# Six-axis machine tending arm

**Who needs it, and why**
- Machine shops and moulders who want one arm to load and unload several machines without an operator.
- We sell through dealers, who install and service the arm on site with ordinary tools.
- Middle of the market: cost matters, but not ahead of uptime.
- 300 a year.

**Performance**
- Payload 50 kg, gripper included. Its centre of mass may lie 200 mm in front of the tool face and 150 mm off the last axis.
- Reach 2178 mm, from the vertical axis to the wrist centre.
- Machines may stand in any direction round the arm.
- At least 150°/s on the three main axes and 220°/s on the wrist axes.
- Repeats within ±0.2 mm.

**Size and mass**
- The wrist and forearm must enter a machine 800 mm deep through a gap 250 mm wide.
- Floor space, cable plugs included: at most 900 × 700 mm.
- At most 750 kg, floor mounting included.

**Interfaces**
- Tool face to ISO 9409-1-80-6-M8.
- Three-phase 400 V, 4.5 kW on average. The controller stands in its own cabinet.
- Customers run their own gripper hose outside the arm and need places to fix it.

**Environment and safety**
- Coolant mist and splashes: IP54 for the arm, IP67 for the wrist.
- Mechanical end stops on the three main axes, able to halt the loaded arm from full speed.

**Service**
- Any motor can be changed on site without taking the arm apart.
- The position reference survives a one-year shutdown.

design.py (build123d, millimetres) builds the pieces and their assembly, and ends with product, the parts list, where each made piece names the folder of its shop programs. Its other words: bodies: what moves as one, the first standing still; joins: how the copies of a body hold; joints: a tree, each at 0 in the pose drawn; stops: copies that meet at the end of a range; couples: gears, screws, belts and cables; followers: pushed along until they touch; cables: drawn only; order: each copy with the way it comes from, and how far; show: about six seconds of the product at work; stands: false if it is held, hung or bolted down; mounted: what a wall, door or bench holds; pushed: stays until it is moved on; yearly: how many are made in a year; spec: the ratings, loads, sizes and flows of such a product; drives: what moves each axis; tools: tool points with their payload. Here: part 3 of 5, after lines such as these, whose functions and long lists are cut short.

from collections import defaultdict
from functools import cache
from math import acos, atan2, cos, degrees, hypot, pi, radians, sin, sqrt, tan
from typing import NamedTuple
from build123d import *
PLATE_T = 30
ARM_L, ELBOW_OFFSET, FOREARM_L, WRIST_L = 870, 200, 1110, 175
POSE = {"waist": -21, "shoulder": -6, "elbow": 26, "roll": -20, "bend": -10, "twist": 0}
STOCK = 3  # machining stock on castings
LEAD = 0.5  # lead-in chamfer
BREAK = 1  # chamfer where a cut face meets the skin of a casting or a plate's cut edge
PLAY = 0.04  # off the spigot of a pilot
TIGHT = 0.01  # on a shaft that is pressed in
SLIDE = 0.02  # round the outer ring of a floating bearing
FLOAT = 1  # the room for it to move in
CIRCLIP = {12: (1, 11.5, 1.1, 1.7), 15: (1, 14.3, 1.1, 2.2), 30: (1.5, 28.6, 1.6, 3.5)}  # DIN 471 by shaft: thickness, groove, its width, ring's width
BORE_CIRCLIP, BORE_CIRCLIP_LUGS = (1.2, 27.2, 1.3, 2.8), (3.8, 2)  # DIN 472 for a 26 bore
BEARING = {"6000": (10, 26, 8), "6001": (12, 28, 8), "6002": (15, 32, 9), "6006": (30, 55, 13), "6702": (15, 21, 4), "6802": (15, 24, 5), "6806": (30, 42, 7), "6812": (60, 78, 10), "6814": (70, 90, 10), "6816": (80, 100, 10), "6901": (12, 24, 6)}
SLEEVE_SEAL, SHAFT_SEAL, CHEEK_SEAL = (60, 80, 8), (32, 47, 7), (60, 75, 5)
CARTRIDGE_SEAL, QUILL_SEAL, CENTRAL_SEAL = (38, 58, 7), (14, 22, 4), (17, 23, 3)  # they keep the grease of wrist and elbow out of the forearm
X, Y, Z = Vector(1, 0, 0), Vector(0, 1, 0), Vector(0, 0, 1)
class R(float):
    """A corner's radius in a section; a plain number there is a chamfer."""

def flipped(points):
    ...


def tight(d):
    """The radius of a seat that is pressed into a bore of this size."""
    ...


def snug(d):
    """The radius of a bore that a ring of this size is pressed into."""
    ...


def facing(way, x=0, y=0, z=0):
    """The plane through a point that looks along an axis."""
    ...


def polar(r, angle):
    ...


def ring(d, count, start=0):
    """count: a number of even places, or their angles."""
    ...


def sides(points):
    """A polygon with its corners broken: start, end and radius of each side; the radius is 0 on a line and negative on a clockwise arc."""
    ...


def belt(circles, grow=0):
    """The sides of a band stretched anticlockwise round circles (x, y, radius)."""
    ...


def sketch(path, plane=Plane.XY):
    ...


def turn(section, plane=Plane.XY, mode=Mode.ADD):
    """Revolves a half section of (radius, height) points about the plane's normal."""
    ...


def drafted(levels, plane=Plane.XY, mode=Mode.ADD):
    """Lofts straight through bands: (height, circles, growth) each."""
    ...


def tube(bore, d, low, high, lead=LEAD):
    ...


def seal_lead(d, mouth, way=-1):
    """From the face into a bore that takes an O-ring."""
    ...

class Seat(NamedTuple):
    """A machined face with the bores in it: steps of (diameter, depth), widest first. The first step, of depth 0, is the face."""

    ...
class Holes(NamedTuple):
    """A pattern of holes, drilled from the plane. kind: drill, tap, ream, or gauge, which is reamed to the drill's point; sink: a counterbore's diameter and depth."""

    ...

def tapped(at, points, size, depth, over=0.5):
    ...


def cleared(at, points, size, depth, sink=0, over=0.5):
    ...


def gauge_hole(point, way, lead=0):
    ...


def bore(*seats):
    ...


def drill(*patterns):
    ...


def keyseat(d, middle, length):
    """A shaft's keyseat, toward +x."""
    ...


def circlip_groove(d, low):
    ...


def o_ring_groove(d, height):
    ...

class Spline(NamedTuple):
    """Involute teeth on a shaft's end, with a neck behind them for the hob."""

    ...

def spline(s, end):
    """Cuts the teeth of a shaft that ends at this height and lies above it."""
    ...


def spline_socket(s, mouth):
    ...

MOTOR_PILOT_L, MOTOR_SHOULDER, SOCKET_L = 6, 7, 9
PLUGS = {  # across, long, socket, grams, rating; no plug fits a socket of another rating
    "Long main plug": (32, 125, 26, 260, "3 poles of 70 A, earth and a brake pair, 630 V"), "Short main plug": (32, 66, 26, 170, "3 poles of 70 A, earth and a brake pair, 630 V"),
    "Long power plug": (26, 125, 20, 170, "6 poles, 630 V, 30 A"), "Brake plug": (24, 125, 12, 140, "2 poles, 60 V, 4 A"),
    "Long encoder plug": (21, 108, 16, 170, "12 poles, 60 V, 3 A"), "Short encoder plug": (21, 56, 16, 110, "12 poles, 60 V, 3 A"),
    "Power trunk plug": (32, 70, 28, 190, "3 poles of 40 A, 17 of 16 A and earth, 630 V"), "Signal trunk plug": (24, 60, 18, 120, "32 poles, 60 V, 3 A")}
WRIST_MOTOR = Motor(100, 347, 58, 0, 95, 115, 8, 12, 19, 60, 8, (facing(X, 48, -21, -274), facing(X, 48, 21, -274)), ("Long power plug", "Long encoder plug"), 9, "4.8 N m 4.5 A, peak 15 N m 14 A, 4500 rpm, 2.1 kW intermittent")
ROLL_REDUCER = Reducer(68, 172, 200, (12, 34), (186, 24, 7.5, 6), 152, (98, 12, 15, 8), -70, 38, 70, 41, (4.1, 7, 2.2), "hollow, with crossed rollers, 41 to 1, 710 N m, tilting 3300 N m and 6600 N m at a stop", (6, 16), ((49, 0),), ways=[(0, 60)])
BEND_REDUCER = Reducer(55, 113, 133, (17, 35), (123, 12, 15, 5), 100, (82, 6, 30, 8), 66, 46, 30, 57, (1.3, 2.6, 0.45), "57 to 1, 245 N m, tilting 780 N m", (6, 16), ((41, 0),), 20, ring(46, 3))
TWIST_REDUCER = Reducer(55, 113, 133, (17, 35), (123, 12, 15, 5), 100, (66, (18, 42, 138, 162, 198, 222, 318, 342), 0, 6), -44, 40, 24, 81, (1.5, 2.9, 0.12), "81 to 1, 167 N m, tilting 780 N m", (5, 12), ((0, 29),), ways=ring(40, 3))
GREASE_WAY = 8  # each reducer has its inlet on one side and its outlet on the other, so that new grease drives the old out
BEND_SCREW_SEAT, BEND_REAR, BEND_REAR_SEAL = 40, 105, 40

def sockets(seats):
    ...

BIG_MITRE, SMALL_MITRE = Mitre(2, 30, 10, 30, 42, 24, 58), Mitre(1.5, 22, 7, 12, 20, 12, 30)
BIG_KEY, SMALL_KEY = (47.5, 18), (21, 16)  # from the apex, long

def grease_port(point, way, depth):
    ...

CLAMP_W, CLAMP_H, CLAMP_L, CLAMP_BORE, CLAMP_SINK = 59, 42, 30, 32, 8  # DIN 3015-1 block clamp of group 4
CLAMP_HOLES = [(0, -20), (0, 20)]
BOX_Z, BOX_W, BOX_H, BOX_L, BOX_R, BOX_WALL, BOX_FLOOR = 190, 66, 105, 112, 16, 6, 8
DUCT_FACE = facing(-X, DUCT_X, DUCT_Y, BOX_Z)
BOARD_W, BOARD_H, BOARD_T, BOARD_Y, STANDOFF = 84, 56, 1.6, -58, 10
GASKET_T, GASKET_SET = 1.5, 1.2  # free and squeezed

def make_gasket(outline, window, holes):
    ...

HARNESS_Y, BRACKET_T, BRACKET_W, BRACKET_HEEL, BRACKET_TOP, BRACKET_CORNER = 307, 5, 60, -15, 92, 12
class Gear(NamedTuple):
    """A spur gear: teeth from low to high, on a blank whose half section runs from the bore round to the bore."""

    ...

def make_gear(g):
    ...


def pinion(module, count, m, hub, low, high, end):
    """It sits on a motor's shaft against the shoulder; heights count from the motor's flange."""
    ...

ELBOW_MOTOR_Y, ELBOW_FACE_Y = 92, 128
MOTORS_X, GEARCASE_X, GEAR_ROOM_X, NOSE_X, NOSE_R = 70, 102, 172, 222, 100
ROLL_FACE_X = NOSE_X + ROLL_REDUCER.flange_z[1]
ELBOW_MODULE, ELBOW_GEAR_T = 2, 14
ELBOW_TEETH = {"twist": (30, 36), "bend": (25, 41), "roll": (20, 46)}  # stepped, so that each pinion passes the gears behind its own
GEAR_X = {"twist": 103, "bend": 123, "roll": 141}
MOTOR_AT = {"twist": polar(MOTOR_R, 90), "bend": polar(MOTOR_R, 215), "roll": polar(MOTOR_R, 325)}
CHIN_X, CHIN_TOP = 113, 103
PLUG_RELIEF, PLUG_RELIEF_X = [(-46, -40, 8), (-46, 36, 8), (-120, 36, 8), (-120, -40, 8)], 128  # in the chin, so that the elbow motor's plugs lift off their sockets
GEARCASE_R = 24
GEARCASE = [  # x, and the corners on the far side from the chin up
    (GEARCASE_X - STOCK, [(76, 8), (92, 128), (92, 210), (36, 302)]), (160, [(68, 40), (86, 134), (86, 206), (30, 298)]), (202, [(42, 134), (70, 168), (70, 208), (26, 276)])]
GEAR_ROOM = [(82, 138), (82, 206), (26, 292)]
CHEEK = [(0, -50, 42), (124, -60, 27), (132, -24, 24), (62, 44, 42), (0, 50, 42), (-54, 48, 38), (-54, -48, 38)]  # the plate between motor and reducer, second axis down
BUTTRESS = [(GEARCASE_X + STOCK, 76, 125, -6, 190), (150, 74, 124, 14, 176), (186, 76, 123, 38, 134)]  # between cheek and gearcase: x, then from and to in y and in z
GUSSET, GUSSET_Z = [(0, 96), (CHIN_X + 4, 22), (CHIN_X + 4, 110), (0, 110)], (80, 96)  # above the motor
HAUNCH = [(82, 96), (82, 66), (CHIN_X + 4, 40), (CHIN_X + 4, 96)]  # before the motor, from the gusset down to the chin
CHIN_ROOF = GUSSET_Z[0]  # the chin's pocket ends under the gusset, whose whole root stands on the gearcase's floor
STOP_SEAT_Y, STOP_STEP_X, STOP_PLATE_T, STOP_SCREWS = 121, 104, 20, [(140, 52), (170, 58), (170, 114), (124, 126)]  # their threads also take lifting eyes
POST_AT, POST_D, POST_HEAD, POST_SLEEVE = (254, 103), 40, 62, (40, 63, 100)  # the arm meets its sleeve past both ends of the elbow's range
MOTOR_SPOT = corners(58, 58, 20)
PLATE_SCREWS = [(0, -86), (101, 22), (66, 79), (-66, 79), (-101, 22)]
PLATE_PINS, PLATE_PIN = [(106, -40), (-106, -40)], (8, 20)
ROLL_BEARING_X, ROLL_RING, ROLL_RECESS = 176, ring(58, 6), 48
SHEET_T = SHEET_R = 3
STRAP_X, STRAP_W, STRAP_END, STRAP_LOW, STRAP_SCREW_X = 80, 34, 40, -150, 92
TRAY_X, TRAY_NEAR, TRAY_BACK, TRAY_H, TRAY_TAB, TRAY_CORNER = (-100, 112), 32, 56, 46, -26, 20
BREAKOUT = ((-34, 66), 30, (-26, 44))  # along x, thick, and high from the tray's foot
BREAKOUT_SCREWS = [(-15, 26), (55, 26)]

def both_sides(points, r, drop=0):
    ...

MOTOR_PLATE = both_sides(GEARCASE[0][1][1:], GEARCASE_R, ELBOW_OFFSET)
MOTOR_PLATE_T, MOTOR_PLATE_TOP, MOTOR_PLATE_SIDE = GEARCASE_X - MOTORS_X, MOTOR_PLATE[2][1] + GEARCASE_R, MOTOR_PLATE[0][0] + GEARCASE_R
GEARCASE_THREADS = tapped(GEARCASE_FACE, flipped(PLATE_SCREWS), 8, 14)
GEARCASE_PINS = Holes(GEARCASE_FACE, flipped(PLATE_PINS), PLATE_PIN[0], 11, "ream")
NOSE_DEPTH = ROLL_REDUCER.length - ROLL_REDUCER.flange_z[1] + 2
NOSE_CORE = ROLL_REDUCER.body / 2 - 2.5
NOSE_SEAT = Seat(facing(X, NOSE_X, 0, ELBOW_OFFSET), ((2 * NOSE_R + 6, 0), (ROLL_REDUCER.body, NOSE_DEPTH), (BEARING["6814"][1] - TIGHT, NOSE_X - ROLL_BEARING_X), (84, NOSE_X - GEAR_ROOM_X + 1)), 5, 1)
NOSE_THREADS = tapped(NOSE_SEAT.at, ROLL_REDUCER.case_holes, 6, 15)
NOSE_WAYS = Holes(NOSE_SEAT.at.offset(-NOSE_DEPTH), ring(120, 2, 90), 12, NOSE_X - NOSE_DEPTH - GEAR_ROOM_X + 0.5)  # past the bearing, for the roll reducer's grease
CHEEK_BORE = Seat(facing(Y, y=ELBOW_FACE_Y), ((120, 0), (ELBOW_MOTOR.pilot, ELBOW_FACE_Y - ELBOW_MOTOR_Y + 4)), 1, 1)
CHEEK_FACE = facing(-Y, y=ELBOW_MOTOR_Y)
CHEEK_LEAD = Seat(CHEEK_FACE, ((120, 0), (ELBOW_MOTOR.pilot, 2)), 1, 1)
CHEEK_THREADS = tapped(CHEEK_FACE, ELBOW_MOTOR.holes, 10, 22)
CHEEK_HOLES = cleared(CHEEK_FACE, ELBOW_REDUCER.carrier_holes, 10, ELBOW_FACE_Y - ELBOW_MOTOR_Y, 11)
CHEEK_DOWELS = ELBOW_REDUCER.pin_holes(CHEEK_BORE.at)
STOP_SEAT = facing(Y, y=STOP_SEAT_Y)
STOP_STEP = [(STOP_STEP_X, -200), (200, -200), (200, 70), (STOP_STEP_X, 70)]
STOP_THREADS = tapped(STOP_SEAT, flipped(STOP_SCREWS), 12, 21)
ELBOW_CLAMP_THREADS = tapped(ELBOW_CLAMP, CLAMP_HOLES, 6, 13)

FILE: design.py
NOSE_PAD, NOSE_PAD_X, NOSE_PAD_TOP = (28, 4), (180, NOSE_X - 1), ELBOW_OFFSET + NOSE_R + 6  # for the roll's gauge: its width and corner, from and to, and its top
ELBOW_GAUGES = [gauge_hole((-92, 110, 30), -X, LEAD), gauge_hole((NOSE_X - 10, 0, NOSE_PAD_TOP), Z, LEAD)]  # for elbow and roll
ELBOW_PORTS = [grease_port((135, -68.4, 286.4), (0.118, -0.848, 0.516), 26), grease_port((130, -113, 160), (0.1, -1, 0), 24), grease_port((-92, 113, 0), -X, 36)]  # the last is the elbow's outlet


@cache
def elbow_skin():
    with BuildPart() as elbow:
        drafted([(x, both_sides(points, GEARCASE_R), 0) for x, points in GEARCASE], facing(X))
        with Locations((CHIN_X, 0, CHIN_TOP)):
            Box(40, 300, 150, align=(Align.MAX, Align.CENTER, Align.MAX), mode=Mode.SUBTRACT)
        turn([(0, 145), (NOSE_R + 1.4, 145), (NOSE_R - 0.2, NOSE_X + STOCK), (0, NOSE_X + STOCK)], facing(X, z=ELBOW_OFFSET))
        pad = both_sides([(NOSE_PAD[0] / 2 - NOSE_PAD[1], NOSE_PAD_TOP - NOSE_PAD[1] - drop) for drop in (10, 0)], NOSE_PAD[1])
        drafted([(NOSE_PAD_X[0], pad, 1), (NOSE_PAD_X[1], pad, 0)], facing(X))
        with BuildPart():
            extrude(sketch(belt(CHEEK), facing(Y, y=80)), 60, dir=Y)
            lens = [(-100, ELBOW_MOTOR_Y - 1.5), (0, ELBOW_MOTOR_Y - 3.3), (100, ELBOW_MOTOR_Y - 1.5), (170, ELBOW_MOTOR_Y - 0.2), (170, ELBOW_FACE_Y + 1.2), (0, ELBOW_FACE_Y + 4.2), (-100, ELBOW_FACE_Y + 2.4)]
            extrude(sketch(sides(lens)), 150, both=True, mode=Mode.INTERSECT)
        drafted([(x, [(near + 8, low + 8, 8), (far - 8, low + 8, 8), (far - 8, high - 8, 8), (near + 8, high - 8, 8)], 0) for x, near, far, low, high in BUTTRESS], facing(X))
        extrude(sketch(sides(GUSSET), Plane.XY.offset(GUSSET_Z[0])), GUSSET_Z[1] - GUSSET_Z[0], dir=Z)
        extrude(sketch(sides(HAUNCH), Plane.XY.offset(GUSSET_Z[0] + 1)), 85, dir=-Z)
    return elbow.part


@cache
def elbow_room():
    with BuildPart() as room:
        drafted([(GEARCASE_X - 4, both_sides(GEAR_ROOM, 14), 0), (GEAR_ROOM_X, both_sides(GEAR_ROOM, 14), -6)], facing(X))
        turn([(0, GEAR_ROOM_X - 2), (39, GEAR_ROOM_X - 2), (39, NOSE_X - NOSE_DEPTH + STOCK), (NOSE_CORE - 0.5, NOSE_X - NOSE_DEPTH + STOCK), (NOSE_CORE, NOSE_X + 4), (0, NOSE_X + 4)], facing(X, z=ELBOW_OFFSET))
    return room.part


@cache
def chin_room():
    with BuildPart() as room:
        drafted([(CHIN_X - 1, both_sides([(54, 18), (62, CHIN_ROOF - 12)], 12), 0), (152, both_sides([(48, 36), (56, CHIN_ROOF - 12)], 10), 0)], facing(X))
        drafted([(CHIN_X - 1, PLUG_RELIEF, 0), (PLUG_RELIEF_X, PLUG_RELIEF, -1)], facing(X))
    return room.part


def make_elbow_housing():
    with BuildPart() as elbow:
        add(elbow_skin())
        add([elbow_room(), chin_room()], mode=Mode.SUBTRACT)
        split(bisect_by=facing(-Y, y=ELBOW_FACE_Y))
        with Locations((GEARCASE_X, 0, CHIN_TOP - 1)):
            Box(10, 300, 300, align=(Align.MAX, Align.CENTER, Align.MIN), mode=Mode.SUBTRACT)
        extrude(sketch(belt(MOTOR_SPOT), CHEEK_FACE), 6, dir=-Y, mode=Mode.SUBTRACT)
        extrude(sketch(sides(STOP_STEP), STOP_SEAT), 10, dir=Y, mode=Mode.SUBTRACT)
        chamfer(elbow.faces().sort_by(Axis.Y)[-1].outer_wire().edges(), BREAK)
        bore(NOSE_SEAT, CHEEK_BORE, CHEEK_LEAD)
        turn([(NOSE_R - BREAK, 0), (NOSE_R, -BREAK), (NOSE_R, 0)], NOSE_SEAT.at, Mode.SUBTRACT)
        drill(GEARCASE_THREADS, GEARCASE_PINS, NOSE_THREADS, NOSE_WAYS, CHEEK_THREADS, CHEEK_HOLES, CHEEK_DOWELS, STOP_THREADS, ELBOW_CLAMP_THREADS, *ELBOW_GAUGES, *ELBOW_PORTS)
    return elbow.part


# The stop plate lies on its seat, with its second axis down; the post stands on the plate.
STOP_PLATE = [(x, -z, r) for x, z, r in ((*STOP_SCREWS[0], 16), (*STOP_SCREWS[3], 16), (*POST_AT, 30))]
STOP_FACE = facing(Z, z=STOP_PLATE_T)
STOP_PLATE_HOLES = cleared(STOP_FACE, flipped(STOP_SCREWS), 12, STOP_PLATE_T, 12.5)
POST_SCREW_HOLE = cleared(facing(-Z), [POST_AT], 20, STOP_PLATE_T)
POST_L = HARNESS_Y - CLAMP_H / 2 - STOP_SEAT_Y - STOP_PLATE_T
POST = [(0, 0), (POST_D / 2, 0, 1), (POST_D / 2, POST_SLEEVE[2]), (POST_HEAD / 2, POST_SLEEVE[2], LEAD), (POST_HEAD / 2, POST_L, 1), (0, POST_L)]
POST_THREAD, POST_CLAMP_THREADS = tapped(facing(-Z), [(0, 0)], 20, 30), tapped(facing(Z, z=POST_L), CLAMP_HOLES, 6, 13)


def make_stop_plate():
    with BuildPart() as plate:
        extrude(sketch(belt(STOP_PLATE)), STOP_PLATE_T, dir=Z)
        drill(STOP_PLATE_HOLES, POST_SCREW_HOLE)
    return plate.part


def make_stop_post():
    return make_turned(POST, POST_THREAD, POST_CLAMP_THREADS)


# The motor plate has z along the forearm's axis, from the motors' flanges.
MOTOR_SEATS = [Seat(facing(-Z, *at), ((WRIST_MOTOR.pilot + 3, 0), (WRIST_MOTOR.pilot, MOTOR_PILOT_L + 0.5), (68, MOTOR_PLATE_T + 1)), 0.2, 1) for at in MOTOR_AT.values()]
TAIL_SEAT = Seat(facing(Z, z=MOTOR_PLATE_T), ((36, 0), (BEARING["6002"][1] + SLIDE, BEARING["6002"][2]), (26, 11)), 0.2)
MOTOR_THREADS = [tapped(seat.at, WRIST_MOTOR.holes, 8, 15) for seat in MOTOR_SEATS]
MOTOR_PLATE_HOLES = cleared(facing(-Z), flipped(PLATE_SCREWS), 8, MOTOR_PLATE_T, 9)
MOTOR_PLATE_PINS = Holes(facing(Z, z=MOTOR_PLATE_T), PLATE_PINS, PLATE_PIN[0], 11, "ream")
STRAP_TOP_SCREWS, STRAP_SIDE_SCREW = [-14, 14], -20
STRAP_THREADS = [tapped(facing(Y, 0, MOTOR_PLATE_TOP, STRAP_SCREW_X - MOTORS_X), [(y, 0) for y in STRAP_TOP_SCREWS], 5, 12), tapped(facing(-X, -MOTOR_PLATE_SIDE, STRAP_SIDE_SCREW, STRAP_SCREW_X - MOTORS_X), [(0, 0)], 5, 12)]


def make_motor_plate():
    with BuildPart() as plate:
        extrude(sketch(belt(MOTOR_PLATE)), MOTOR_PLATE_T, dir=Z)
        bore(*MOTOR_SEATS, TAIL_SEAT)
        drill(*MOTOR_THREADS, MOTOR_PLATE_HOLES, MOTOR_PLATE_PINS, *STRAP_THREADS)
    return plate.part


def wrist_pinion(axis):
    low, end = GEAR_X[axis] - 1 - MOTORS_X, max(GEAR_X[axis], GEAR_X["bend"]) + ELBOW_GEAR_T + 1 - MOTORS_X
    return pinion(ELBOW_MODULE, ELBOW_TEETH[axis][0], WRIST_MOTOR, 32, low, low + ELBOW_GEAR_T + 2, end)


PINIONS = {axis: wrist_pinion(axis) for axis in GEAR_X}
ELBOW_GEARS = {
    "twist": Gear(ELBOW_MODULE, ELBOW_TEETH["twist"][1], 0, ELBOW_GEAR_T, ((7.5, 0, LEAD),), ((7.5, ELBOW_GEAR_T, LEAD),), 15),
    "bend": Gear(ELBOW_MODULE, ELBOW_TEETH["bend"][1], 0, ELBOW_GEAR_T, ((15, 0, LEAD),), ((15, ELBOW_GEAR_T, LEAD),), 30),
    "roll": Gear(ELBOW_MODULE, ELBOW_TEETH["roll"][1], 0, ELBOW_GEAR_T, ((19.5, 7 + FLOAT), (21 + SLIDE / 2, 7 + FLOAT), (21 + SLIDE / 2, 0, LEAD)), ((ROLL_RECESS / 2 - PLAY, ELBOW_GEAR_T), (ROLL_RECESS / 2 - PLAY, ELBOW_GEAR_T + 4.5, LEAD), (19.5, ELBOW_GEAR_T + 4.5, LEAD)),
                 holes=(cleared(facing(-Z), ROLL_RING, 5, ELBOW_GEAR_T, 6),))}


def make_twist_pinion():
    return make_gear(PINIONS["twist"])


def make_bend_pinion():
    return make_gear(PINIONS["bend"])


def make_roll_pinion():
    return make_gear(PINIONS["roll"])


def make_twist_gear():
    return make_gear(ELBOW_GEARS["twist"])


def make_bend_gear():
    return make_gear(ELBOW_GEARS["bend"])


def make_roll_gear():
    return make_gear(ELBOW_GEARS["roll"])


# The strap and the tray are drawn in the motor plate's axes.
STRAP_SLANT = degrees(atan2(MOTOR_PLATE[2][1] - MOTOR_PLATE[1][1], MOTOR_PLATE[1][0] - MOTOR_PLATE[2][0]))
STRAP_KNEES = [(-MOTOR_PLATE[2][0] - GEARCASE_R * tan(radians(STRAP_SLANT / 2)), MOTOR_PLATE_TOP), (-MOTOR_PLATE_SIDE, MOTOR_PLATE[1][1] + GEARCASE_R * tan(radians(45 - STRAP_SLANT / 2)))]
TRAY_FOOT = MOTOR_PLATE_TOP + SHEET_T
TRAY_FACE = facing(-X, TRAY_BACK - SHEET_T, TRAY_FOOT, -MOTORS_X)
STRAP_HOLES = [cleared(h.at.offset(SHEET_T), h.points, 5, SHEET_T) for h in STRAP_THREADS]
TRAY_HOLES = [cleared(STRAP_THREADS[0].at.offset(2 * SHEET_T), STRAP_THREADS[0].points, 5, SHEET_T), cleared(TRAY_FACE, [(up, -x) for x, up in BREAKOUT_SCREWS], 5, SHEET_T)]


def make_harness_strap():
    (top_y, top_z), (side_y, side_z), t = *STRAP_KNEES, SHEET_T
    inner = [(side_y, STRAP_LOW), (side_y, side_z, R(SHEET_R)), (top_y, top_z, R(SHEET_R)), (STRAP_END, top_z)]
    outer = [(STRAP_END, top_z + t), (top_y - t * tan(radians(STRAP_SLANT / 2)), top_z + t, R(SHEET_R + t)), (side_y - t, side_z + t * tan(radians(45 - STRAP_SLANT / 2)), R(SHEET_R + t)), (side_y - t, STRAP_LOW)]
    with BuildPart() as strap:
        extrude(sketch(sides(inner + outer), Plane.XY.offset(STRAP_X - MOTORS_X)), STRAP_W, dir=Z)
        drill(*STRAP_HOLES)
    return strap.part


def make_harness_tray():
    rear, front, t, back, top = *(x - MOTORS_X for x in TRAY_X), SHEET_T, TRAY_BACK, TRAY_FOOT + TRAY_H
    with BuildPart() as tray:
        section = [(TRAY_TAB, TRAY_FOOT), (back, TRAY_FOOT, R(SHEET_R + t)), (back, top), (back - t, top), (back - t, TRAY_FOOT + t, R(SHEET_R)), (TRAY_TAB, TRAY_FOOT + t)]
        extrude(sketch(sides(section), Plane.XY.offset(rear)), front - rear, dir=Z)
        with Locations((TRAY_NEAR, TRAY_FOOT, STRAP_X - MOTORS_X)):
            Box(100, 10, 300, align=(Align.MAX, Align.CENTER, Align.MAX), mode=Mode.SUBTRACT)
        fillet(tray.edges().filter_by(Axis.X).group_by(Axis.Y)[-1], TRAY_CORNER)
        drill(*TRAY_HOLES)
    return tray.part


BREAKOUT_SOCKETS = {plug: facing(X, TRAY_BACK + BREAKOUT[1], TRAY_FOOT + up, x - MOTORS_X) for plug, x, up in (("Power trunk plug", 8, 20), ("Signal trunk plug", -16, -8))}
TRUNK_PLUG_TURN = 116
BREAKOUT_SEATS = [(socket, PLUGS[plug][2]) for plug, socket in BREAKOUT_SOCKETS.items()]
BREAKOUT_THREADS = tapped(TRAY_FACE.offset(-SHEET_T), TRAY_HOLES[1].points, 5, 12)


def make_breakout():
    (rear, front), thick, (low, high) = BREAKOUT
    with BuildPart() as breakout:
        with Locations((TRAY_BACK, TRAY_FOOT + low, rear - MOTORS_X)):
            Box(thick, high - low, front - rear, align=Align.MIN)
        fillet(breakout.edges(), 4)
        sockets(BREAKOUT_SEATS)
        drill(BREAKOUT_THREADS)
    return breakout.part


# ---------------------------------------------------------------- forearm: its round pieces have z along the axis and y up
COLLAR_R, HUB_L, HUB_FLOOR, TUBE_L, TUBE_FLANGE_T, TUBE_R, TUBE_WALL, WRIST_COLLAR_R = 88, 56, 22, 608, 15, (70, 65), 8.5, 80
TUBE_X = ROLL_FACE_X + HUB_L
TUBE_PILOTS, TUBE_RINGS, TUBE_PIN = (126, 118), (ring(158, 16, 11.25), ring(146, 16, 11.25)), (6, 16)
TUBE_PINS = ([(79, 0)], [(73, 0)])
RIVET_Z, RIVET_ANGLES = 352, (126, 138, 150, 162)  # a row of small bosses on the near side
PADS, PAD_Y, PAD_HOLES, RIB_Y = (195, 510), 77, [(-25, 0), (25, 0)], (75, 72.5)
HUB_SEAL = HUB_FLOOR - SHAFT_SEAL[2] - 0.5
HUB_BEARING = HUB_SEAL - BEARING["6806"][2]
HUB = [(19.5, -4.5, LEAD), (-ROLL_REDUCER.spigot / 2 - PLAY, -4.5, LEAD), (-ROLL_REDUCER.spigot / 2 - PLAY, 0), (COLLAR_R, 0, 1), (COLLAR_R, HUB_L, LEAD), (TUBE_PILOTS[0] / 2 - PLAY, HUB_L), (TUBE_PILOTS[0] / 2 - PLAY, HUB_L + 6, LEAD),
       (58, HUB_L + 6, LEAD), (58, HUB_FLOOR), (SHAFT_SEAL[1] / 2, HUB_FLOOR, LEAD), (SHAFT_SEAL[1] / 2, HUB_SEAL), (snug(42), HUB_SEAL, LEAD), (snug(42), HUB_BEARING), (19.5, HUB_BEARING)]
HUB_DOWEL = Holes(facing(Z, z=HUB_FLOOR), flipped(ROLL_REDUCER.pins), ROLL_REDUCER.dowel[0], HUB_FLOOR + 0.5, "ream")
HUB_GAUGE = gauge_hole((0, COLLAR_R, 14), Y)
HUB_PORTS = [grease_port((0, -COLLAR_R, z), -Y, 15) for z in (HUB_FLOOR / 2, HUB_FLOOR + 12)]  # the roll reducer's outlet, and the forearm's drain, which shows a leak of its seals
HUB_WAYS = [Holes(facing(-Z), ROLL_REDUCER.ways, GREASE_WAY, HUB_FLOOR / 2 + 5, point=118), *(Holes(port.at, [(0, 0)], d, depth) for port, d, depth in zip(HUB_PORTS, (6, 10), (27, 31)))]
HUB_HOLES = cleared(facing(Z, z=HUB_FLOOR), ROLL_REDUCER.carrier_holes, 8, HUB_FLOOR)
HUB_THREADS = tapped(facing(Z, z=HUB_L), TUBE_RINGS[0], 8, 18)
HUB_PIN = Holes(facing(Z, z=HUB_L), TUBE_PINS[0], TUBE_PIN[0], 9, "ream")
TUBE_ENDS = (facing(-Z), facing(Z, z=TUBE_L))
TUBE_SEATS = [Seat(end, ((2 * COLLAR_R + 6, 0), (pilot, 7)), 10) for end, pilot in zip(TUBE_ENDS, TUBE_PILOTS)]
TUBE_NECKS = (71.5, 67)  # turned clear for the screws' heads
TUBE_HOLES = [cleared(end, points, size, TUBE_FLANGE_T) for end, points, size in zip(TUBE_ENDS, TUBE_RINGS, (8, 6))]
TUBE_PIN_HOLES = [Holes(end, points, TUBE_PIN[0], TUBE_FLANGE_T + 0.5, "ream") for end, points in zip(TUBE_ENDS, TUBE_PINS)]
PAD_THREADS = [tapped(facing(Y, 0, PAD_Y, z), PAD_HOLES, 8, 12)._replace(flare=8 + 2 * LEAD) for z in PADS]


def make_forearm_hub():
    with BuildPart() as hub:
        turn(HUB)
        drill(HUB_HOLES, HUB_THREADS, HUB_PIN, HUB_DOWEL, HUB_GAUGE, *HUB_PORTS, *HUB_WAYS)
    return hub.part


@cache
def tube_skin():
    t, end = TUBE_FLANGE_T, TUBE_L
    with BuildPart() as arm:
        turn([(0, -5.5), (COLLAR_R, -2), (COLLAR_R, t + 1.5), (TUBE_R[0], t + 3, R(3)), (TUBE_R[1], end - t - 3, R(3)), (WRIST_COLLAR_R, end - t - 1.5), (WRIST_COLLAR_R, end + 2), (0, end + 5.5)])
        for z in PADS:
            pad = [(x, -z, 11) for x, _ in PAD_HOLES]
            drafted([(48, pad, 2), (PAD_Y, pad, 0)], facing(Y))
        loft([sketch(sides([(-7, 60), (7, 60), (4, top, R(3)), (-4, top, R(3))]), Plane.XY.offset(z)) for z, top in zip((PADS[0], end - t - 8), RIB_Y)], ruled=True)
        for angle in RIVET_ANGLES:
            turn([(0, -8), (4.5, -8), (3, 1.5, R(1)), (0, 1.5)], facing(Y, *polar(sum(TUBE_R) / 2, angle), RIVET_Z))
    return arm.part


@cache
def tube_room():
    with BuildPart() as room:
        turn([(0, -8), (TUBE_R[0] - TUBE_WALL - 0.5, -8), (TUBE_R[1] - TUBE_WALL, TUBE_L + 8), (0, TUBE_L + 8)])
    return room.part


def make_forearm_tube():
    with BuildPart() as arm:
        add(tube_skin())
        add(tube_room(), mode=Mode.SUBTRACT)
        bore(*TUBE_SEATS)
        for end, neck in zip(TUBE_ENDS, TUBE_NECKS):
            turn(tube(2 * neck, 2 * COLLAR_R + 6, -TUBE_FLANGE_T - 6, -TUBE_FLANGE_T, 0), end, Mode.SUBTRACT)
        chamfer(arm.edges().filter_by(GeomType.CIRCLE).filter_by(lambda edge: edge.radius > WRIST_COLLAR_R - BREAK), BREAK)
        drill(*TUBE_HOLES, *TUBE_PIN_HOLES, *PAD_THREADS)
    return arm.part


# The wrist's input pieces have z from the wrist centre back along the forearm
WRIST_REAR = FOREARM_L - TUBE_X - TUBE_L
CARTRIDGE_FACE, CARTRIDGE_END, CARTRIDGE_PILOT, CARTRIDGE_PILOT_L, CARTRIDGE_RING = 165, 175, 72, 35, ring(86, 6, 30)

# The wrist comes off as a unit: its two quills slide on the splines of the long shafts, which are packed with MoS2 paste. The bearings in the dry forearm are sealed and greased for life.
BEND_SPLINE, TWIST_SPLINE = Spline(0.8, 35, 22, 25.5, 14), Spline(0.5, 21, 16, 9, 12)
QUILL_END, QUILL_SHOULDER, QUILL_BORE, QUILL_STEP, RELIEF = 205, CARTRIDGE_SEAL[0], 18, 21, 3  # the relief takes the chips of the broach
FRONT_BEARING, REAR_BEARING = SMALL_MITRE.back, 135  # of the twist quill, in the bend quill
FRONT_LAND, TWIST_HEAD, TWIST_QUILL_END = FRONT_BEARING + BEARING["6901"][2], REAR_BEARING + BEARING["6802"][2], 165
QUILL_SEAL_Z, CARTRIDGE_SEAL_Z = REAR_BEARING - QUILL_SEAL[2] - 0.5, CARTRIDGE_END + 2  # the shoulders that they stand on
QUILL_RAMP = [(QUILL_SEAL[0] / 2, REAR_BEARING - 2), (tight(15), REAR_BEARING - 1)]
BEND_QUILL = [(snug(24), BIG_MITRE.end, LEAD), (tight(30), BIG_MITRE.end, LEAD), (tight(30), CARTRIDGE_END), (QUILL_SHOULDER / 2, CARTRIDGE_END, LEAD), (QUILL_SHOULDER / 2, QUILL_END, 1.5), (BEND_SPLINE.socket, QUILL_END, 1),
              (BEND_SPLINE.socket, TWIST_HEAD + 2), (snug(24), TWIST_HEAD + 2, LEAD), (snug(24), REAR_BEARING), (QUILL_SEAL[1] / 2, REAR_BEARING, 0.3), (QUILL_SEAL[1] / 2, QUILL_SEAL_Z), (QUILL_BORE / 2, QUILL_SEAL_Z),
              (QUILL_BORE / 2, FRONT_LAND + 1), (QUILL_STEP / 2, FRONT_LAND + 1), (QUILL_STEP / 2, FRONT_LAND), (snug(24), FRONT_LAND)]
TWIST_QUILL = [(0, SMALL_MITRE.end), (tight(12), SMALL_MITRE.end, LEAD), (tight(12), FRONT_LAND), (QUILL_SEAL[0] / 2, FRONT_LAND, 0.3), *QUILL_RAMP, (tight(15), TWIST_HEAD),
               (8.5, TWIST_HEAD), (8.5, TWIST_QUILL_END, LEAD), (0, TWIST_QUILL_END)]
TWIST_SOCKET = Holes(facing(Z, z=TWIST_QUILL_END), [(0, 0)], round(2 * TWIST_SPLINE.socket, 1), TWIST_SPLINE.length + RELIEF, flare=2 * TWIST_SPLINE.tip + 0.5)
QUILL_KEYS, QUILL_GROOVES = ([(30, *BIG_KEY)], [(12, *SMALL_KEY)]), ([(30, BIG_MITRE.groove)], [(12, SMALL_MITRE.groove)])
HOLLOW_D, HOLLOW_BORE, HOLLOW_END, HOLLOW_SEAT = 33, 20, FOREARM_L - 119, FOREARM_L - ROLL_FACE_X - HUB_SEAL
HOLLOW_TIP, CENTRAL_TIP = QUILL_END - BEND_SPLINE.length + FLOAT, TWIST_QUILL_END - TWIST_SPLINE.length + FLOAT
HOLLOW_NECK, CENTRAL_NECK = HOLLOW_TIP + BEND_SPLINE.length, CENTRAL_TIP + TWIST_SPLINE.length
CENTRAL_SEAL_Z = HOLLOW_END - CENTRAL_SEAL[2] - 0.5
STEADY = 370  # the bearing that keeps the central shaft's whirl at twice its top speed
STEADY_LAND, STEADY_BORE, SEAL_TRACK = STEADY + BEARING["6702"][2], BEARING["6702"][1] + SLIDE, 20
HOLLOW = [(STEADY_BORE / 2, HOLLOW_TIP, LEAD), (BEND_SPLINE.tip, HOLLOW_TIP, LEAD), (BEND_SPLINE.tip, HOLLOW_NECK + BEND_SPLINE.neck_l), (HOLLOW_D / 2, HOLLOW_NECK + BEND_SPLINE.neck_l), (HOLLOW_D / 2, HOLLOW_SEAT - SEAL_TRACK - 2),
          (SHAFT_SEAL[0] / 2, HOLLOW_SEAT - SEAL_TRACK), (SHAFT_SEAL[0] / 2, HOLLOW_SEAT - 2), (SHAFT_SEAL[0] / 2 - 0.3, HOLLOW_SEAT), (tight(30), HOLLOW_SEAT), (tight(30), HOLLOW_END, 1),
          (CENTRAL_SEAL[1] / 2, HOLLOW_END, LEAD), (CENTRAL_SEAL[1] / 2, CENTRAL_SEAL_Z), (HOLLOW_BORE / 2, CENTRAL_SEAL_Z), (HOLLOW_BORE / 2, STEADY_LAND + 4), (STEADY_BORE / 2 - 0.25, STEADY_LAND + 4), (STEADY_BORE / 2 - 0.25, STEADY_LAND + 2), (STEADY_BORE / 2, STEADY_LAND + 2)]
GEAR_KEY_L = 12
HOLLOW_KEYS = [(30, FOREARM_L - GEAR_X["bend"] - ELBOW_GEAR_T / 2, GEAR_KEY_L)]
HOLLOW_GROOVES = [(30, FOREARM_L - GEAR_X["bend"]), (30, FOREARM_L - GEAR_X["bend"] - ELBOW_GEAR_T - CIRCLIP[30][2])]
CENTRAL_D, CENTRAL_SHOULDER, CENTRAL_END = CENTRAL_SEAL[0], FOREARM_L - GEAR_X["twist"] - ELBOW_GEAR_T, FOREARM_L - GEARCASE_X + BEARING["6002"][2]
CENTRAL = [(0, CENTRAL_TIP), (TWIST_SPLINE.tip, CENTRAL_TIP, LEAD), (TWIST_SPLINE.tip, CENTRAL_NECK + TWIST_SPLINE.neck_l), (7.25, CENTRAL_NECK + TWIST_SPLINE.neck_l, LEAD), (7.25, STEADY - 7), (tight(15), STEADY - 6), (tight(15), STEADY_LAND),
           (CENTRAL_D / 2, STEADY_LAND), (CENTRAL_D / 2, CENTRAL_SHOULDER), (tight(15), CENTRAL_SHOULDER), (tight(15), CENTRAL_END, LEAD), (0, CENTRAL_END)]
CENTRAL_KEYS = [(15, CENTRAL_SHOULDER + ELBOW_GEAR_T / 2, GEAR_KEY_L)]
CENTRAL_GROOVES = [(15, STEADY - CIRCLIP[15][2]), (15, CENTRAL_SHOULDER + ELBOW_GEAR_T)]
INPUT_BEARINGS = (BIG_MITRE.back, CARTRIDGE_END - BEARING["6006"][2])
SPACER = tube(30.2, 36, INPUT_BEARINGS[0] + BEARING["6006"][2], INPUT_BEARINGS[1], 0.3)
CARTRIDGE_BOSS = CARTRIDGE_SEAL_Z + CARTRIDGE_SEAL[2] + 0.5
INPUT_CARTRIDGE = [(snug(55), BIG_MITRE.back, LEAD), (33, BIG_MITRE.back, 1), (33, CARTRIDGE_FACE - CARTRIDGE_PILOT_L), (CARTRIDGE_PILOT / 2 - PLAY, CARTRIDGE_FACE - CARTRIDGE_PILOT_L, 1), (CARTRIDGE_PILOT / 2 - PLAY, CARTRIDGE_FACE),
                   (50, CARTRIDGE_FACE, LEAD), (50, CARTRIDGE_END, LEAD), (34, CARTRIDGE_END), (34, CARTRIDGE_BOSS, LEAD), (CARTRIDGE_SEAL[1] / 2, CARTRIDGE_BOSS, LEAD), (CARTRIDGE_SEAL[1] / 2, CARTRIDGE_SEAL_Z),
                   (snug(55), CARTRIDGE_SEAL_Z, LEAD), (snug(55), SPACER[2][1]), (24.5, SPACER[2][1]), (24.5, SPACER[0][1]), (snug(55), SPACER[0][1])]
CARTRIDGE_GROOVE = CARTRIDGE_FACE - 20
INPUT_CARTRIDGE_HOLES = cleared(facing(Z, z=CARTRIDGE_END), CARTRIDGE_RING, 6, CARTRIDGE_END - CARTRIDGE_FACE)


def make_shaft(section, keys, grooves):
    with BuildPart() as shaft:
        turn(section)
        for key in keys:
            keyseat(*key)
        for groove in grooves:
            circlip_groove(*groove)
    return shaft.part


def make_turned(section, *holes):
    with BuildPart() as piece:
        turn(section)
        drill(*holes)
    return piece.part


def make_long_shaft(section, keys, grooves, s, tip):
    with BuildPart() as shaft:
        add(make_shaft(section, keys, grooves))
        turn(tube(s.neck, 2 * s.tip + 2, tip + s.length, tip + s.length + s.neck_l, 0), mode=Mode.SUBTRACT)
        spline(s, tip)
    return shaft.part


def make_hollow_shaft():
    return make_long_shaft(HOLLOW, HOLLOW_KEYS, HOLLOW_GROOVES, BEND_SPLINE, HOLLOW_TIP)


def make_central_shaft():
    return make_long_shaft(CENTRAL, CENTRAL_KEYS, CENTRAL_GROOVES, TWIST_SPLINE, CENTRAL_TIP)


def make_bend_quill():
    with BuildPart() as quill:
        add(make_shaft(BEND_QUILL, QUILL_KEYS[0], QUILL_GROOVES[0]))
        spline_socket(BEND_SPLINE, QUILL_END)
    return quill.part


def make_twist_quill():
    with BuildPart() as quill:
        add(make_shaft(TWIST_QUILL, QUILL_KEYS[1], QUILL_GROOVES[1]))
        drill(TWIST_SOCKET)
        spline_socket(TWIST_SPLINE, TWIST_QUILL_END)
    return quill.part


def make_input_cartridge():
    with BuildPart() as cartridge:
        turn(INPUT_CARTRIDGE)
        o_ring_groove(CARTRIDGE_PILOT, CARTRIDGE_GROOVE)
        drill(INPUT_CARTRIDGE_HOLES)
    return cartridge.part


def make_bearing_spacer():
    return make_turned(SPACER)


# ---------------------------------------------------------------- wrist: x toward the flange from the wrist centre, y along the bend axis
NECK, WRIST_ROOM_R, HEAD_R, HEAD_BOSS_R, HEAD_Y, WRIST_COLLAR_L, KEEL_DEPTH = 43, 34, 44, 50, 46, 42, 104
FORK_Y, ROUND_CHEEK_R, GEAR_FLOOR_Y, GEAR_RIM_Y, GEAR_COVER_T = 48, 88, 64, 90, 6
TRANSFER_MODULE, TRANSFER_TEETH, TRANSFER_Y, TRANSFER_T = 1.5, (36, 26, 24), 73, 10
IDLER_X = TRANSFER_MODULE * sum(TRANSFER_TEETH[:2]) / 2
SECOND_X = IDLER_X + TRANSFER_MODULE * sum(TRANSFER_TEETH[1:]) / 2
TOOL_FLANGE_T = 14
TWIST_FACE_X = WRIST_L - TOOL_FLANGE_T
TWIST_SEAT_X, BEND_SEAT_Y, ROUND_COVER_Y = TWIST_FACE_X - TWIST_REDUCER.flange_z[1], -HEAD_Y - BEND_REDUCER.flange_z[0], -HEAD_Y - BEND_REDUCER.flange_z[1]
CROSS_PILOT, CROSS_RING, SECOND_RING = 36, ring(47, 6, 30), ring(49, (65, 115, 245, 295))
GEAR_CHEEK, GEAR_POCKET = [(0, 0, 55), (SECOND_X - 1, 0, 42.5)], [(0, 0, 42), (SECOND_X, 0, 31)]
GEAR_COVER_SCREWS = [polar(48, 145), polar(48, 215), (6, 47.5), (6, -47.5), (58, 40), (58, -40), (SECOND_X + 25.5, 25.5), (SECOND_X + 25.5, -25.5)]
BRIDGE = [(SECOND_X, 0, 24.5), (108, -50, 8), (108, 50, 8)]  # it clears the neck at full bend
ROUND_CHEEK = [(0, 0, ROUND_CHEEK_R - 3), (88, 0, 40)]

HOUSING_REAR = Seat(facing(-X, -WRIST_REAR - 6), ((TUBE_PILOTS[1] + 10, 0), (102, WRIST_REAR + 6 - CARTRIDGE_FACE), (CARTRIDGE_PILOT, WRIST_REAR + 8 - CARTRIDGE_FACE + CARTRIDGE_PILOT_L)), sealed=2)
HOUSING_FACE = facing(-X, -WRIST_REAR)
HOUSING_SPIGOT = TUBE_PILOTS[1] - 2 * PLAY
HEAD_NEAR = Seat(facing(-Y, y=-HEAD_Y), ((2 * HEAD_BOSS_R + 4, 0), (BEND_REDUCER.spigot, 28)))
HEAD_FAR = Seat(facing(Y, y=HEAD_Y), ((2 * HEAD_R + 4, 0), (CROSS_PILOT, 28)))
COLLAR_THREADS = tapped(HOUSING_FACE, TUBE_RINGS[1], 6, 13)
COLLAR_PIN = Holes(HOUSING_FACE, TUBE_PINS[1], TUBE_PIN[0], 9, "ream")
CARTRIDGE_THREADS = tapped(facing(-X, -CARTRIDGE_FACE), CARTRIDGE_RING, 6, 12)
HEAD_NEAR_THREADS = tapped(HEAD_NEAR.at, BEND_REDUCER.carrier_holes, 8, 12)
HEAD_FAR_THREADS = tapped(HEAD_FAR.at, CROSS_RING, 5, 10)
HEAD_DOWEL, COLLAR_GAUGE = BEND_REDUCER.pin_holes(HEAD_NEAR.at), gauge_hole((WRIST_COLLAR_L / 2 - WRIST_REAR + 4, 0, WRIST_COLLAR_R), Z)
HEAD_PORTS = [grease_port(way * HEAD_R, way, 12) for way in (X, -Z)]  # fill and drain of the head, from which the bend reducer's grease goes on to the round cover


@cache
def housing_skin():
    front = WRIST_REAR - WRIST_COLLAR_L
    with BuildPart() as housing:
        neck = [(0, 0), (NECK, 0), (NECK, 88, R(200)), (46, 118, R(80)), (53, front - 3, R(8)), (WRIST_COLLAR_R, front + 1, R(6))]
        turn([*neck, (WRIST_COLLAR_R, WRIST_REAR + 2), (62, WRIST_REAR + 4.5), (62, WRIST_REAR + 8), (40, WRIST_REAR + 11), (0, WRIST_REAR + 11)], facing(-X))
        keel = [(-front - 18, y, 14) for y in (-12, 12)]  # under the collar; it stops short of the neck, where the wrist swings
        drafted([(-60, keel, 1), (-KEEL_DEPTH + 6, keel, 0), (-KEEL_DEPTH, keel, -6)])
        turn([(0, -HEAD_Y - 7.5), (HEAD_BOSS_R, -HEAD_Y - 1.5), (HEAD_BOSS_R, -26, R(2)), (HEAD_R, -21), (HEAD_R, HEAD_Y + 1.5), (0, HEAD_Y + 7)], facing(Y))
    return housing.part


@cache
def housing_room():
    with BuildPart() as room:
        turn([(0, -WRIST_ROOM_R), (WRIST_ROOM_R, -WRIST_ROOM_R, R(WRIST_ROOM_R - 4)), (WRIST_ROOM_R, CARTRIDGE_FACE + STOCK), (48, CARTRIDGE_FACE + STOCK), (48, WRIST_REAR + 14), (0, WRIST_REAR + 14)], facing(-X))
        turn([(0, 8), (30, 8), (30, HEAD_Y + 6), (0, HEAD_Y + 6)], facing(-Y))
    return room.part


def make_wrist_housing():
    with BuildPart() as housing:
        add(housing_skin())
        add(housing_room(), mode=Mode.SUBTRACT)
        turn([(HOUSING_SPIGOT / 2, 0), (WRIST_COLLAR_R - BREAK, 0), (WRIST_COLLAR_R + 4, -BREAK - 4), (WRIST_COLLAR_R + 4, 12), (HOUSING_SPIGOT / 2 - LEAD, 12), (HOUSING_SPIGOT / 2 - LEAD, 6), (HOUSING_SPIGOT / 2, 6 - LEAD)], HOUSING_FACE, Mode.SUBTRACT)
        bore(HOUSING_REAR, HEAD_NEAR, HEAD_FAR)
        drill(COLLAR_THREADS, COLLAR_PIN, CARTRIDGE_THREADS, HEAD_NEAR_THREADS, HEAD_FAR_THREADS, HEAD_DOWEL, COLLAR_GAUGE, *HEAD_PORTS)
    return housing.part


GEAR_FLOOR, GEAR_RIM = facing(Y, y=GEAR_FLOOR_Y), facing(Y, y=GEAR_RIM_Y)
ROUND_SEAT = Seat(facing(-Y, y=ROUND_COVER_Y + 0.5), ((2 * ROUND_CHEEK_R + 4, 0), (BEND_REDUCER.flange + 2, BEND_SEAT_Y - ROUND_COVER_Y - 0.5), (BEND_REDUCER.body, -ROUND_COVER_Y - FORK_Y + 1)), 5, 2)
SUPPORT_SEAT = Seat(GEAR_FLOOR, ((82, 0), (BEARING["6812"][1] - TIGHT, BEARING["6812"][2]), (CHEEK_SEAL[1], GEAR_FLOOR_Y - FORK_Y + 1)), 0.2)
SECOND_SEAT = Seat(facing(Y, SECOND_X, GEAR_FLOOR_Y), ((40, 0), (CROSS_PILOT, GEAR_FLOOR_Y + 20)), 0.2)
TWIST_SEAT = Seat(facing(X, TWIST_SEAT_X), ((TWIST_REDUCER.flange + 5, 0), (TWIST_REDUCER.body, 20.5), (38, TWIST_SEAT_X - SECOND_X - 6)), sealed=1)
ROUND_THREADS = tapped(facing(-Y, y=BEND_SEAT_Y), BEND_REDUCER.case_holes, 5, -BEND_SEAT_Y - FORK_Y + 0.5)
TWIST_THREADS = tapped(TWIST_SEAT.at, TWIST_REDUCER.case_holes, 5, 13.5)
SECOND_THREADS = tapped(SECOND_SEAT.at, SECOND_RING, 4, 10)
IDLER_SEAT = Holes(GEAR_FLOOR, [(IDLER_X, 0)], 10, 4.5, "ream")
IDLER_THREAD = tapped(GEAR_FLOOR, [(IDLER_X, 0)], 6, GEAR_FLOOR_Y - FORK_Y + 0.5)
GEAR_RIM_THREADS = tapped(GEAR_RIM, GEAR_COVER_SCREWS, 5, 12)
GEAR_COVER_HOLES = cleared(facing(Z, z=GEAR_COVER_T), GEAR_COVER_SCREWS, 5, GEAR_COVER_T)
GEAR_GASKET_HOLES = cleared(facing(Z, z=GASKET_T), GEAR_COVER_SCREWS, 5, GASKET_T)
CHEEK_GAUGES = [gauge_hole((0, -64, ROUND_CHEEK_R + 0.4), Z), gauge_hole((SECOND_X + 41, 72, 0), X)._replace(depth=5)]  # for bend, and for twist with the flange's dowel hole
CHEEK_PORTS = [grease_port((32, 76, 50 * side), (0.15, 0, side), 12) for side in (1, -1)]  # fill and drain
TWIST_INLET = grease_port((SECOND_X - 1.7, -8, -34.2), (-0.73, 0, -0.68), 20)  # under the bridge; the grease passes the mitre gears and the twist reducer, and leaves by the tool flange


@cache
def body_skin():
    with BuildPart() as body:
        drafted([(-FORK_Y - 4, BRIDGE, -1.2), (0, BRIDGE, 0), (FORK_Y + 4, BRIDGE, -1.2)], facing(Y))
        turn([(0, 98), (50, 101), (67, 106, R(3)), (67, TWIST_SEAT_X + 2), (0, TWIST_SEAT_X + 5)], facing(X))
        turn([(0, FORK_Y), (ROUND_CHEEK_R + 0.8, FORK_Y, R(3)), (ROUND_CHEEK_R, -ROUND_COVER_Y + 2), (0, -ROUND_COVER_Y + 2)], facing(-Y))
        drafted([(FORK_Y, ROUND_CHEEK, 0), (66, ROUND_CHEEK, -0.6), (72, ROUND_CHEEK, -6)], facing(-Y))
        drafted([(FORK_Y, GEAR_CHEEK, 0), (GEAR_RIM_Y + 2, GEAR_CHEEK, -1)], facing(Y))
        drafted([(GEAR_FLOOR_Y + 2, GEAR_POCKET, -2.8), (GEAR_RIM_Y + 3, GEAR_POCKET, -2)], facing(Y), Mode.SUBTRACT)
    return body.part


@cache
def body_rooms():
    """Through both cheeks, and for the twist reducer."""
    with BuildPart() as cheeks:
        turn([(0, ROUND_COVER_Y - 3), (65, ROUND_COVER_Y - 3), (65, BEND_SEAT_Y - 2), (54, BEND_SEAT_Y - 2), (54, 1 - FORK_Y), (35, 1 - FORK_Y), (35, GEAR_FLOOR_Y + 3), (0, GEAR_FLOOR_Y + 3)], facing(Y))
    with BuildPart() as front:
        turn([(0, TWIST_SEAT_X - 18), (53.5, TWIST_SEAT_X - 18), (54, TWIST_SEAT_X + 7), (0, TWIST_SEAT_X + 7)], facing(X))
    return cheeks.part, front.part


def make_wrist_body():
    with BuildPart() as body:
        add(body_skin())
        add(body_rooms(), mode=Mode.SUBTRACT)
        split(bisect_by=facing(-Y, y=GEAR_RIM_Y))
        extrude(sketch(belt(GEAR_POCKET), GEAR_FLOOR), 30, dir=Y, mode=Mode.SUBTRACT)
        bore(ROUND_SEAT, SUPPORT_SEAT, SECOND_SEAT, TWIST_SEAT)
        drill(ROUND_THREADS, TWIST_THREADS, SECOND_THREADS, IDLER_SEAT, IDLER_THREAD, GEAR_RIM_THREADS, *CHEEK_GAUGES, *CHEEK_PORTS, TWIST_INLET)
    return body.part


def make_gear_cover():
    with BuildPart() as cover:
        extrude(sketch(belt(GEAR_CHEEK, -1)), GEAR_COVER_T, dir=Z)
        drill(GEAR_COVER_HOLES)
    return cover.part


def make_gear_gasket():
    return make_gasket((GEAR_CHEEK, -1), belt(GEAR_POCKET), GEAR_GASKET_HOLES)


ROUND_COVER_H, ROUND_COVER_GRIP, ROUND_COVER_ROOM = 39, 12, 23
ROUND_COVER = [(0, ROUND_COVER_ROOM), (BEND_REAR / 2 + PLAY, ROUND_COVER_ROOM), *seal_lead(BEND_REAR + 2 * PLAY, 0, 1)[::-1], (ROUND_CHEEK_R, 0, 1), (ROUND_CHEEK_R, 13, R(14)), (66, 29, R(50)), (30, ROUND_COVER_H, R(100)), (0, ROUND_COVER_H)]
ROUND_COVER_HOLES = cleared(facing(Z, z=ROUND_COVER_H), BEND_REDUCER.case_holes, 5, ROUND_COVER_H, ROUND_COVER_H - ROUND_COVER_GRIP)
BEND_OUTLET = grease_port((44, 0, 35.1), (10, 0, 36), 16)  # square to the dome's slope

# The cross shafts and their cartridges have z along the bend axis from the forearm's axis
CROSS_BEARINGS = (SMALL_MITRE.back, GEAR_FLOOR_Y - BEARING["6001"][2])
CROSS_LAND, CROSS_END = (CROSS_BEARINGS[0] + BEARING["6001"][2], CROSS_BEARINGS[1]), TRANSFER_Y + TRANSFER_T
CROSS_SHAFT = [(0, SMALL_MITRE.end), (tight(12), SMALL_MITRE.end, LEAD), (tight(12), CROSS_LAND[0]), (8, CROSS_LAND[0]), (8, CROSS_LAND[1]), (tight(12), CROSS_LAND[1]), (tight(12), CROSS_END + 3.5, LEAD), (0, CROSS_END + 3.5)]
CROSS_KEYS = [(12, *SMALL_KEY), (12, CROSS_END - 9, SMALL_KEY[1])]
CROSS_GROOVES = [(12, SMALL_MITRE.groove), (12, CROSS_END)]
CROSS_FOOT = [(snug(28), CROSS_LAND[1]), (12, CROSS_LAND[1]), (12, CROSS_LAND[0]), (snug(28), CROSS_LAND[0]), (snug(28), SMALL_MITRE.back, LEAD), (CROSS_PILOT / 2 - PLAY, SMALL_MITRE.back, LEAD)]
JOURNAL = [*CROSS_FOOT, (CROSS_PILOT / 2 - PLAY, HEAD_Y), (tight(BEARING["6812"][0]), HEAD_Y, 1), (tight(BEARING["6812"][0]), GEAR_FLOOR_Y, LEAD), (snug(28), GEAR_FLOOR_Y, LEAD)]
JOURNAL_HOLES = cleared(facing(Z, z=GEAR_FLOOR_Y), CROSS_RING, 5, GEAR_FLOOR_Y - HEAD_Y, 6)
SECOND_CARTRIDGE = [*CROSS_FOOT, (CROSS_PILOT / 2 - PLAY, GEAR_FLOOR_Y), (29, GEAR_FLOOR_Y, LEAD), (29, GEAR_FLOOR_Y + 4, LEAD), (snug(28), GEAR_FLOOR_Y + 4, LEAD)]
SECOND_HOLES = cleared(facing(Z, z=GEAR_FLOOR_Y + 4), SECOND_RING, 4, 4)
CROSS_GEAR, SECOND_GEAR = (Gear(TRANSFER_MODULE, count, TRANSFER_Y, CROSS_END, ((6, GEAR_FLOOR_Y, LEAD), (10, GEAR_FLOOR_Y, LEAD), (10, TRANSFER_Y)), ((6, CROSS_END, LEAD),), 12) for count in TRANSFER_TEETH[::2])
IDLER_TOP = TRANSFER_Y + BEARING["6000"][2]
IDLER_GROOVE, IDLER_FOOT, IDLER_HUB = TRANSFER_Y - BORE_CIRCLIP[2], TRANSFER_Y - 3.5, 33  # its bearing lies between a lip and a circlip
IDLER_GEAR = Gear(TRANSFER_MODULE, TRANSFER_TEETH[1], TRANSFER_Y, CROSS_END, ((11.5, IDLER_TOP), (snug(26), IDLER_TOP), (snug(26), IDLER_FOOT, LEAD), (IDLER_HUB / 2, IDLER_FOOT, LEAD), (IDLER_HUB / 2, TRANSFER_Y)), ((11.5, CROSS_END, LEAD),))
IDLER_PIN = [(3.3, GEAR_FLOOR_Y - 4), (5 - PLAY / 4, GEAR_FLOOR_Y - 4, 0.3), (5 - PLAY / 4, GEAR_FLOOR_Y), (7, GEAR_FLOOR_Y), (7, TRANSFER_Y), (tight(10), TRANSFER_Y), (tight(10), IDLER_TOP, 0.3), (3.3, IDLER_TOP)]

# ISO 9409-1-80-6-M8, with a second dowel hole
TOOL_FLANGE = [(0, -4.5), (-TWIST_REDUCER.spigot / 2 - PLAY, -4.5, LEAD), (-TWIST_REDUCER.spigot / 2 - PLAY, 0), (52, 0, LEAD), (52, 6, LEAD), (50, 6), (50, TOOL_FLANGE_T, LEAD), (25, TOOL_FLANGE_T, LEAD), (25, TOOL_FLANGE_T - 6), (0, TOOL_FLANGE_T - 6)]
TOOL_FACE = facing(Z, z=TOOL_FLANGE_T)
TOOL_DOWEL = TWIST_REDUCER.pin_holes(facing(-Z))
TWIST_OUTLET = grease_port((0, 0, TOOL_FLANGE_T - 6), Z, 13)
TOOL_SCREWS = cleared(TOOL_FACE, TWIST_REDUCER.carrier_holes, 6, TOOL_FLANGE_T, 6.5)
TOOL_HOLES = [TOOL_SCREWS, tapped(TOOL_FACE, ring(80, 6), 8, TOOL_FLANGE_T + 0.5), Holes(TOOL_FACE, [(0, -40)], 8, TOOL_FLANGE_T + 0.5, "ream"), Holes(TOOL_FACE, [(0, 42)], 6, 10, "ream")]


def make_round_cover():
    return make_turned(ROUND_COVER, ROUND_COVER_HOLES, BEND_OUTLET)


def make_journal():
    return make_turned(JOURNAL, JOURNAL_HOLES)


def make_second_cartridge():
    return make_turned(SECOND_CARTRIDGE, SECOND_HOLES)


def make_cross_shaft():
    return make_shaft(CROSS_SHAFT, CROSS_KEYS, CROSS_GROOVES)


def make_cross_gear():
    return make_gear(CROSS_GEAR)


def make_idler_gear():
    with BuildPart() as gear:
        add(make_gear(IDLER_GEAR))
        turn(tube(BEARING["6000"][1] - 2, BORE_CIRCLIP[1], IDLER_GROOVE, TRANSFER_Y, 0), mode=Mode.SUBTRACT)
    return gear.part


def make_second_gear():
    return make_gear(SECOND_GEAR)


def make_idler_pin():
    return make_turned(IDLER_PIN)


def make_tool_flange():
    return make_turned(TOOL_FLANGE, *TOOL_HOLES, TOOL_DOWEL, TWIST_OUTLET)


# ---------------------------------------------------------------- the links' frames, in the product's pose
def at(way, x=0, y=0, z=0):
    return facing(way, x, y, z).location


def spun(angle):
    return Rot(0, 0, angle)


def meshed(angle, count, other, toward=0):
    """The angle of the gear that meshes with one at this angle; toward: where the mate lies."""
    return toward + 180 + 180 / other + (toward - angle) * count / other


FLOOR = spun(-POSE["waist"])
TURRET = Pos(0, 0, PLATE_T)
BASE = FLOOR * TURRET
CONNECTOR_BOX = BASE * DUCT_FACE.location
BOARD = CONNECTOR_BOX * Pos(0, BOARD_Y, BOX_FLOOR + STANDOFF)
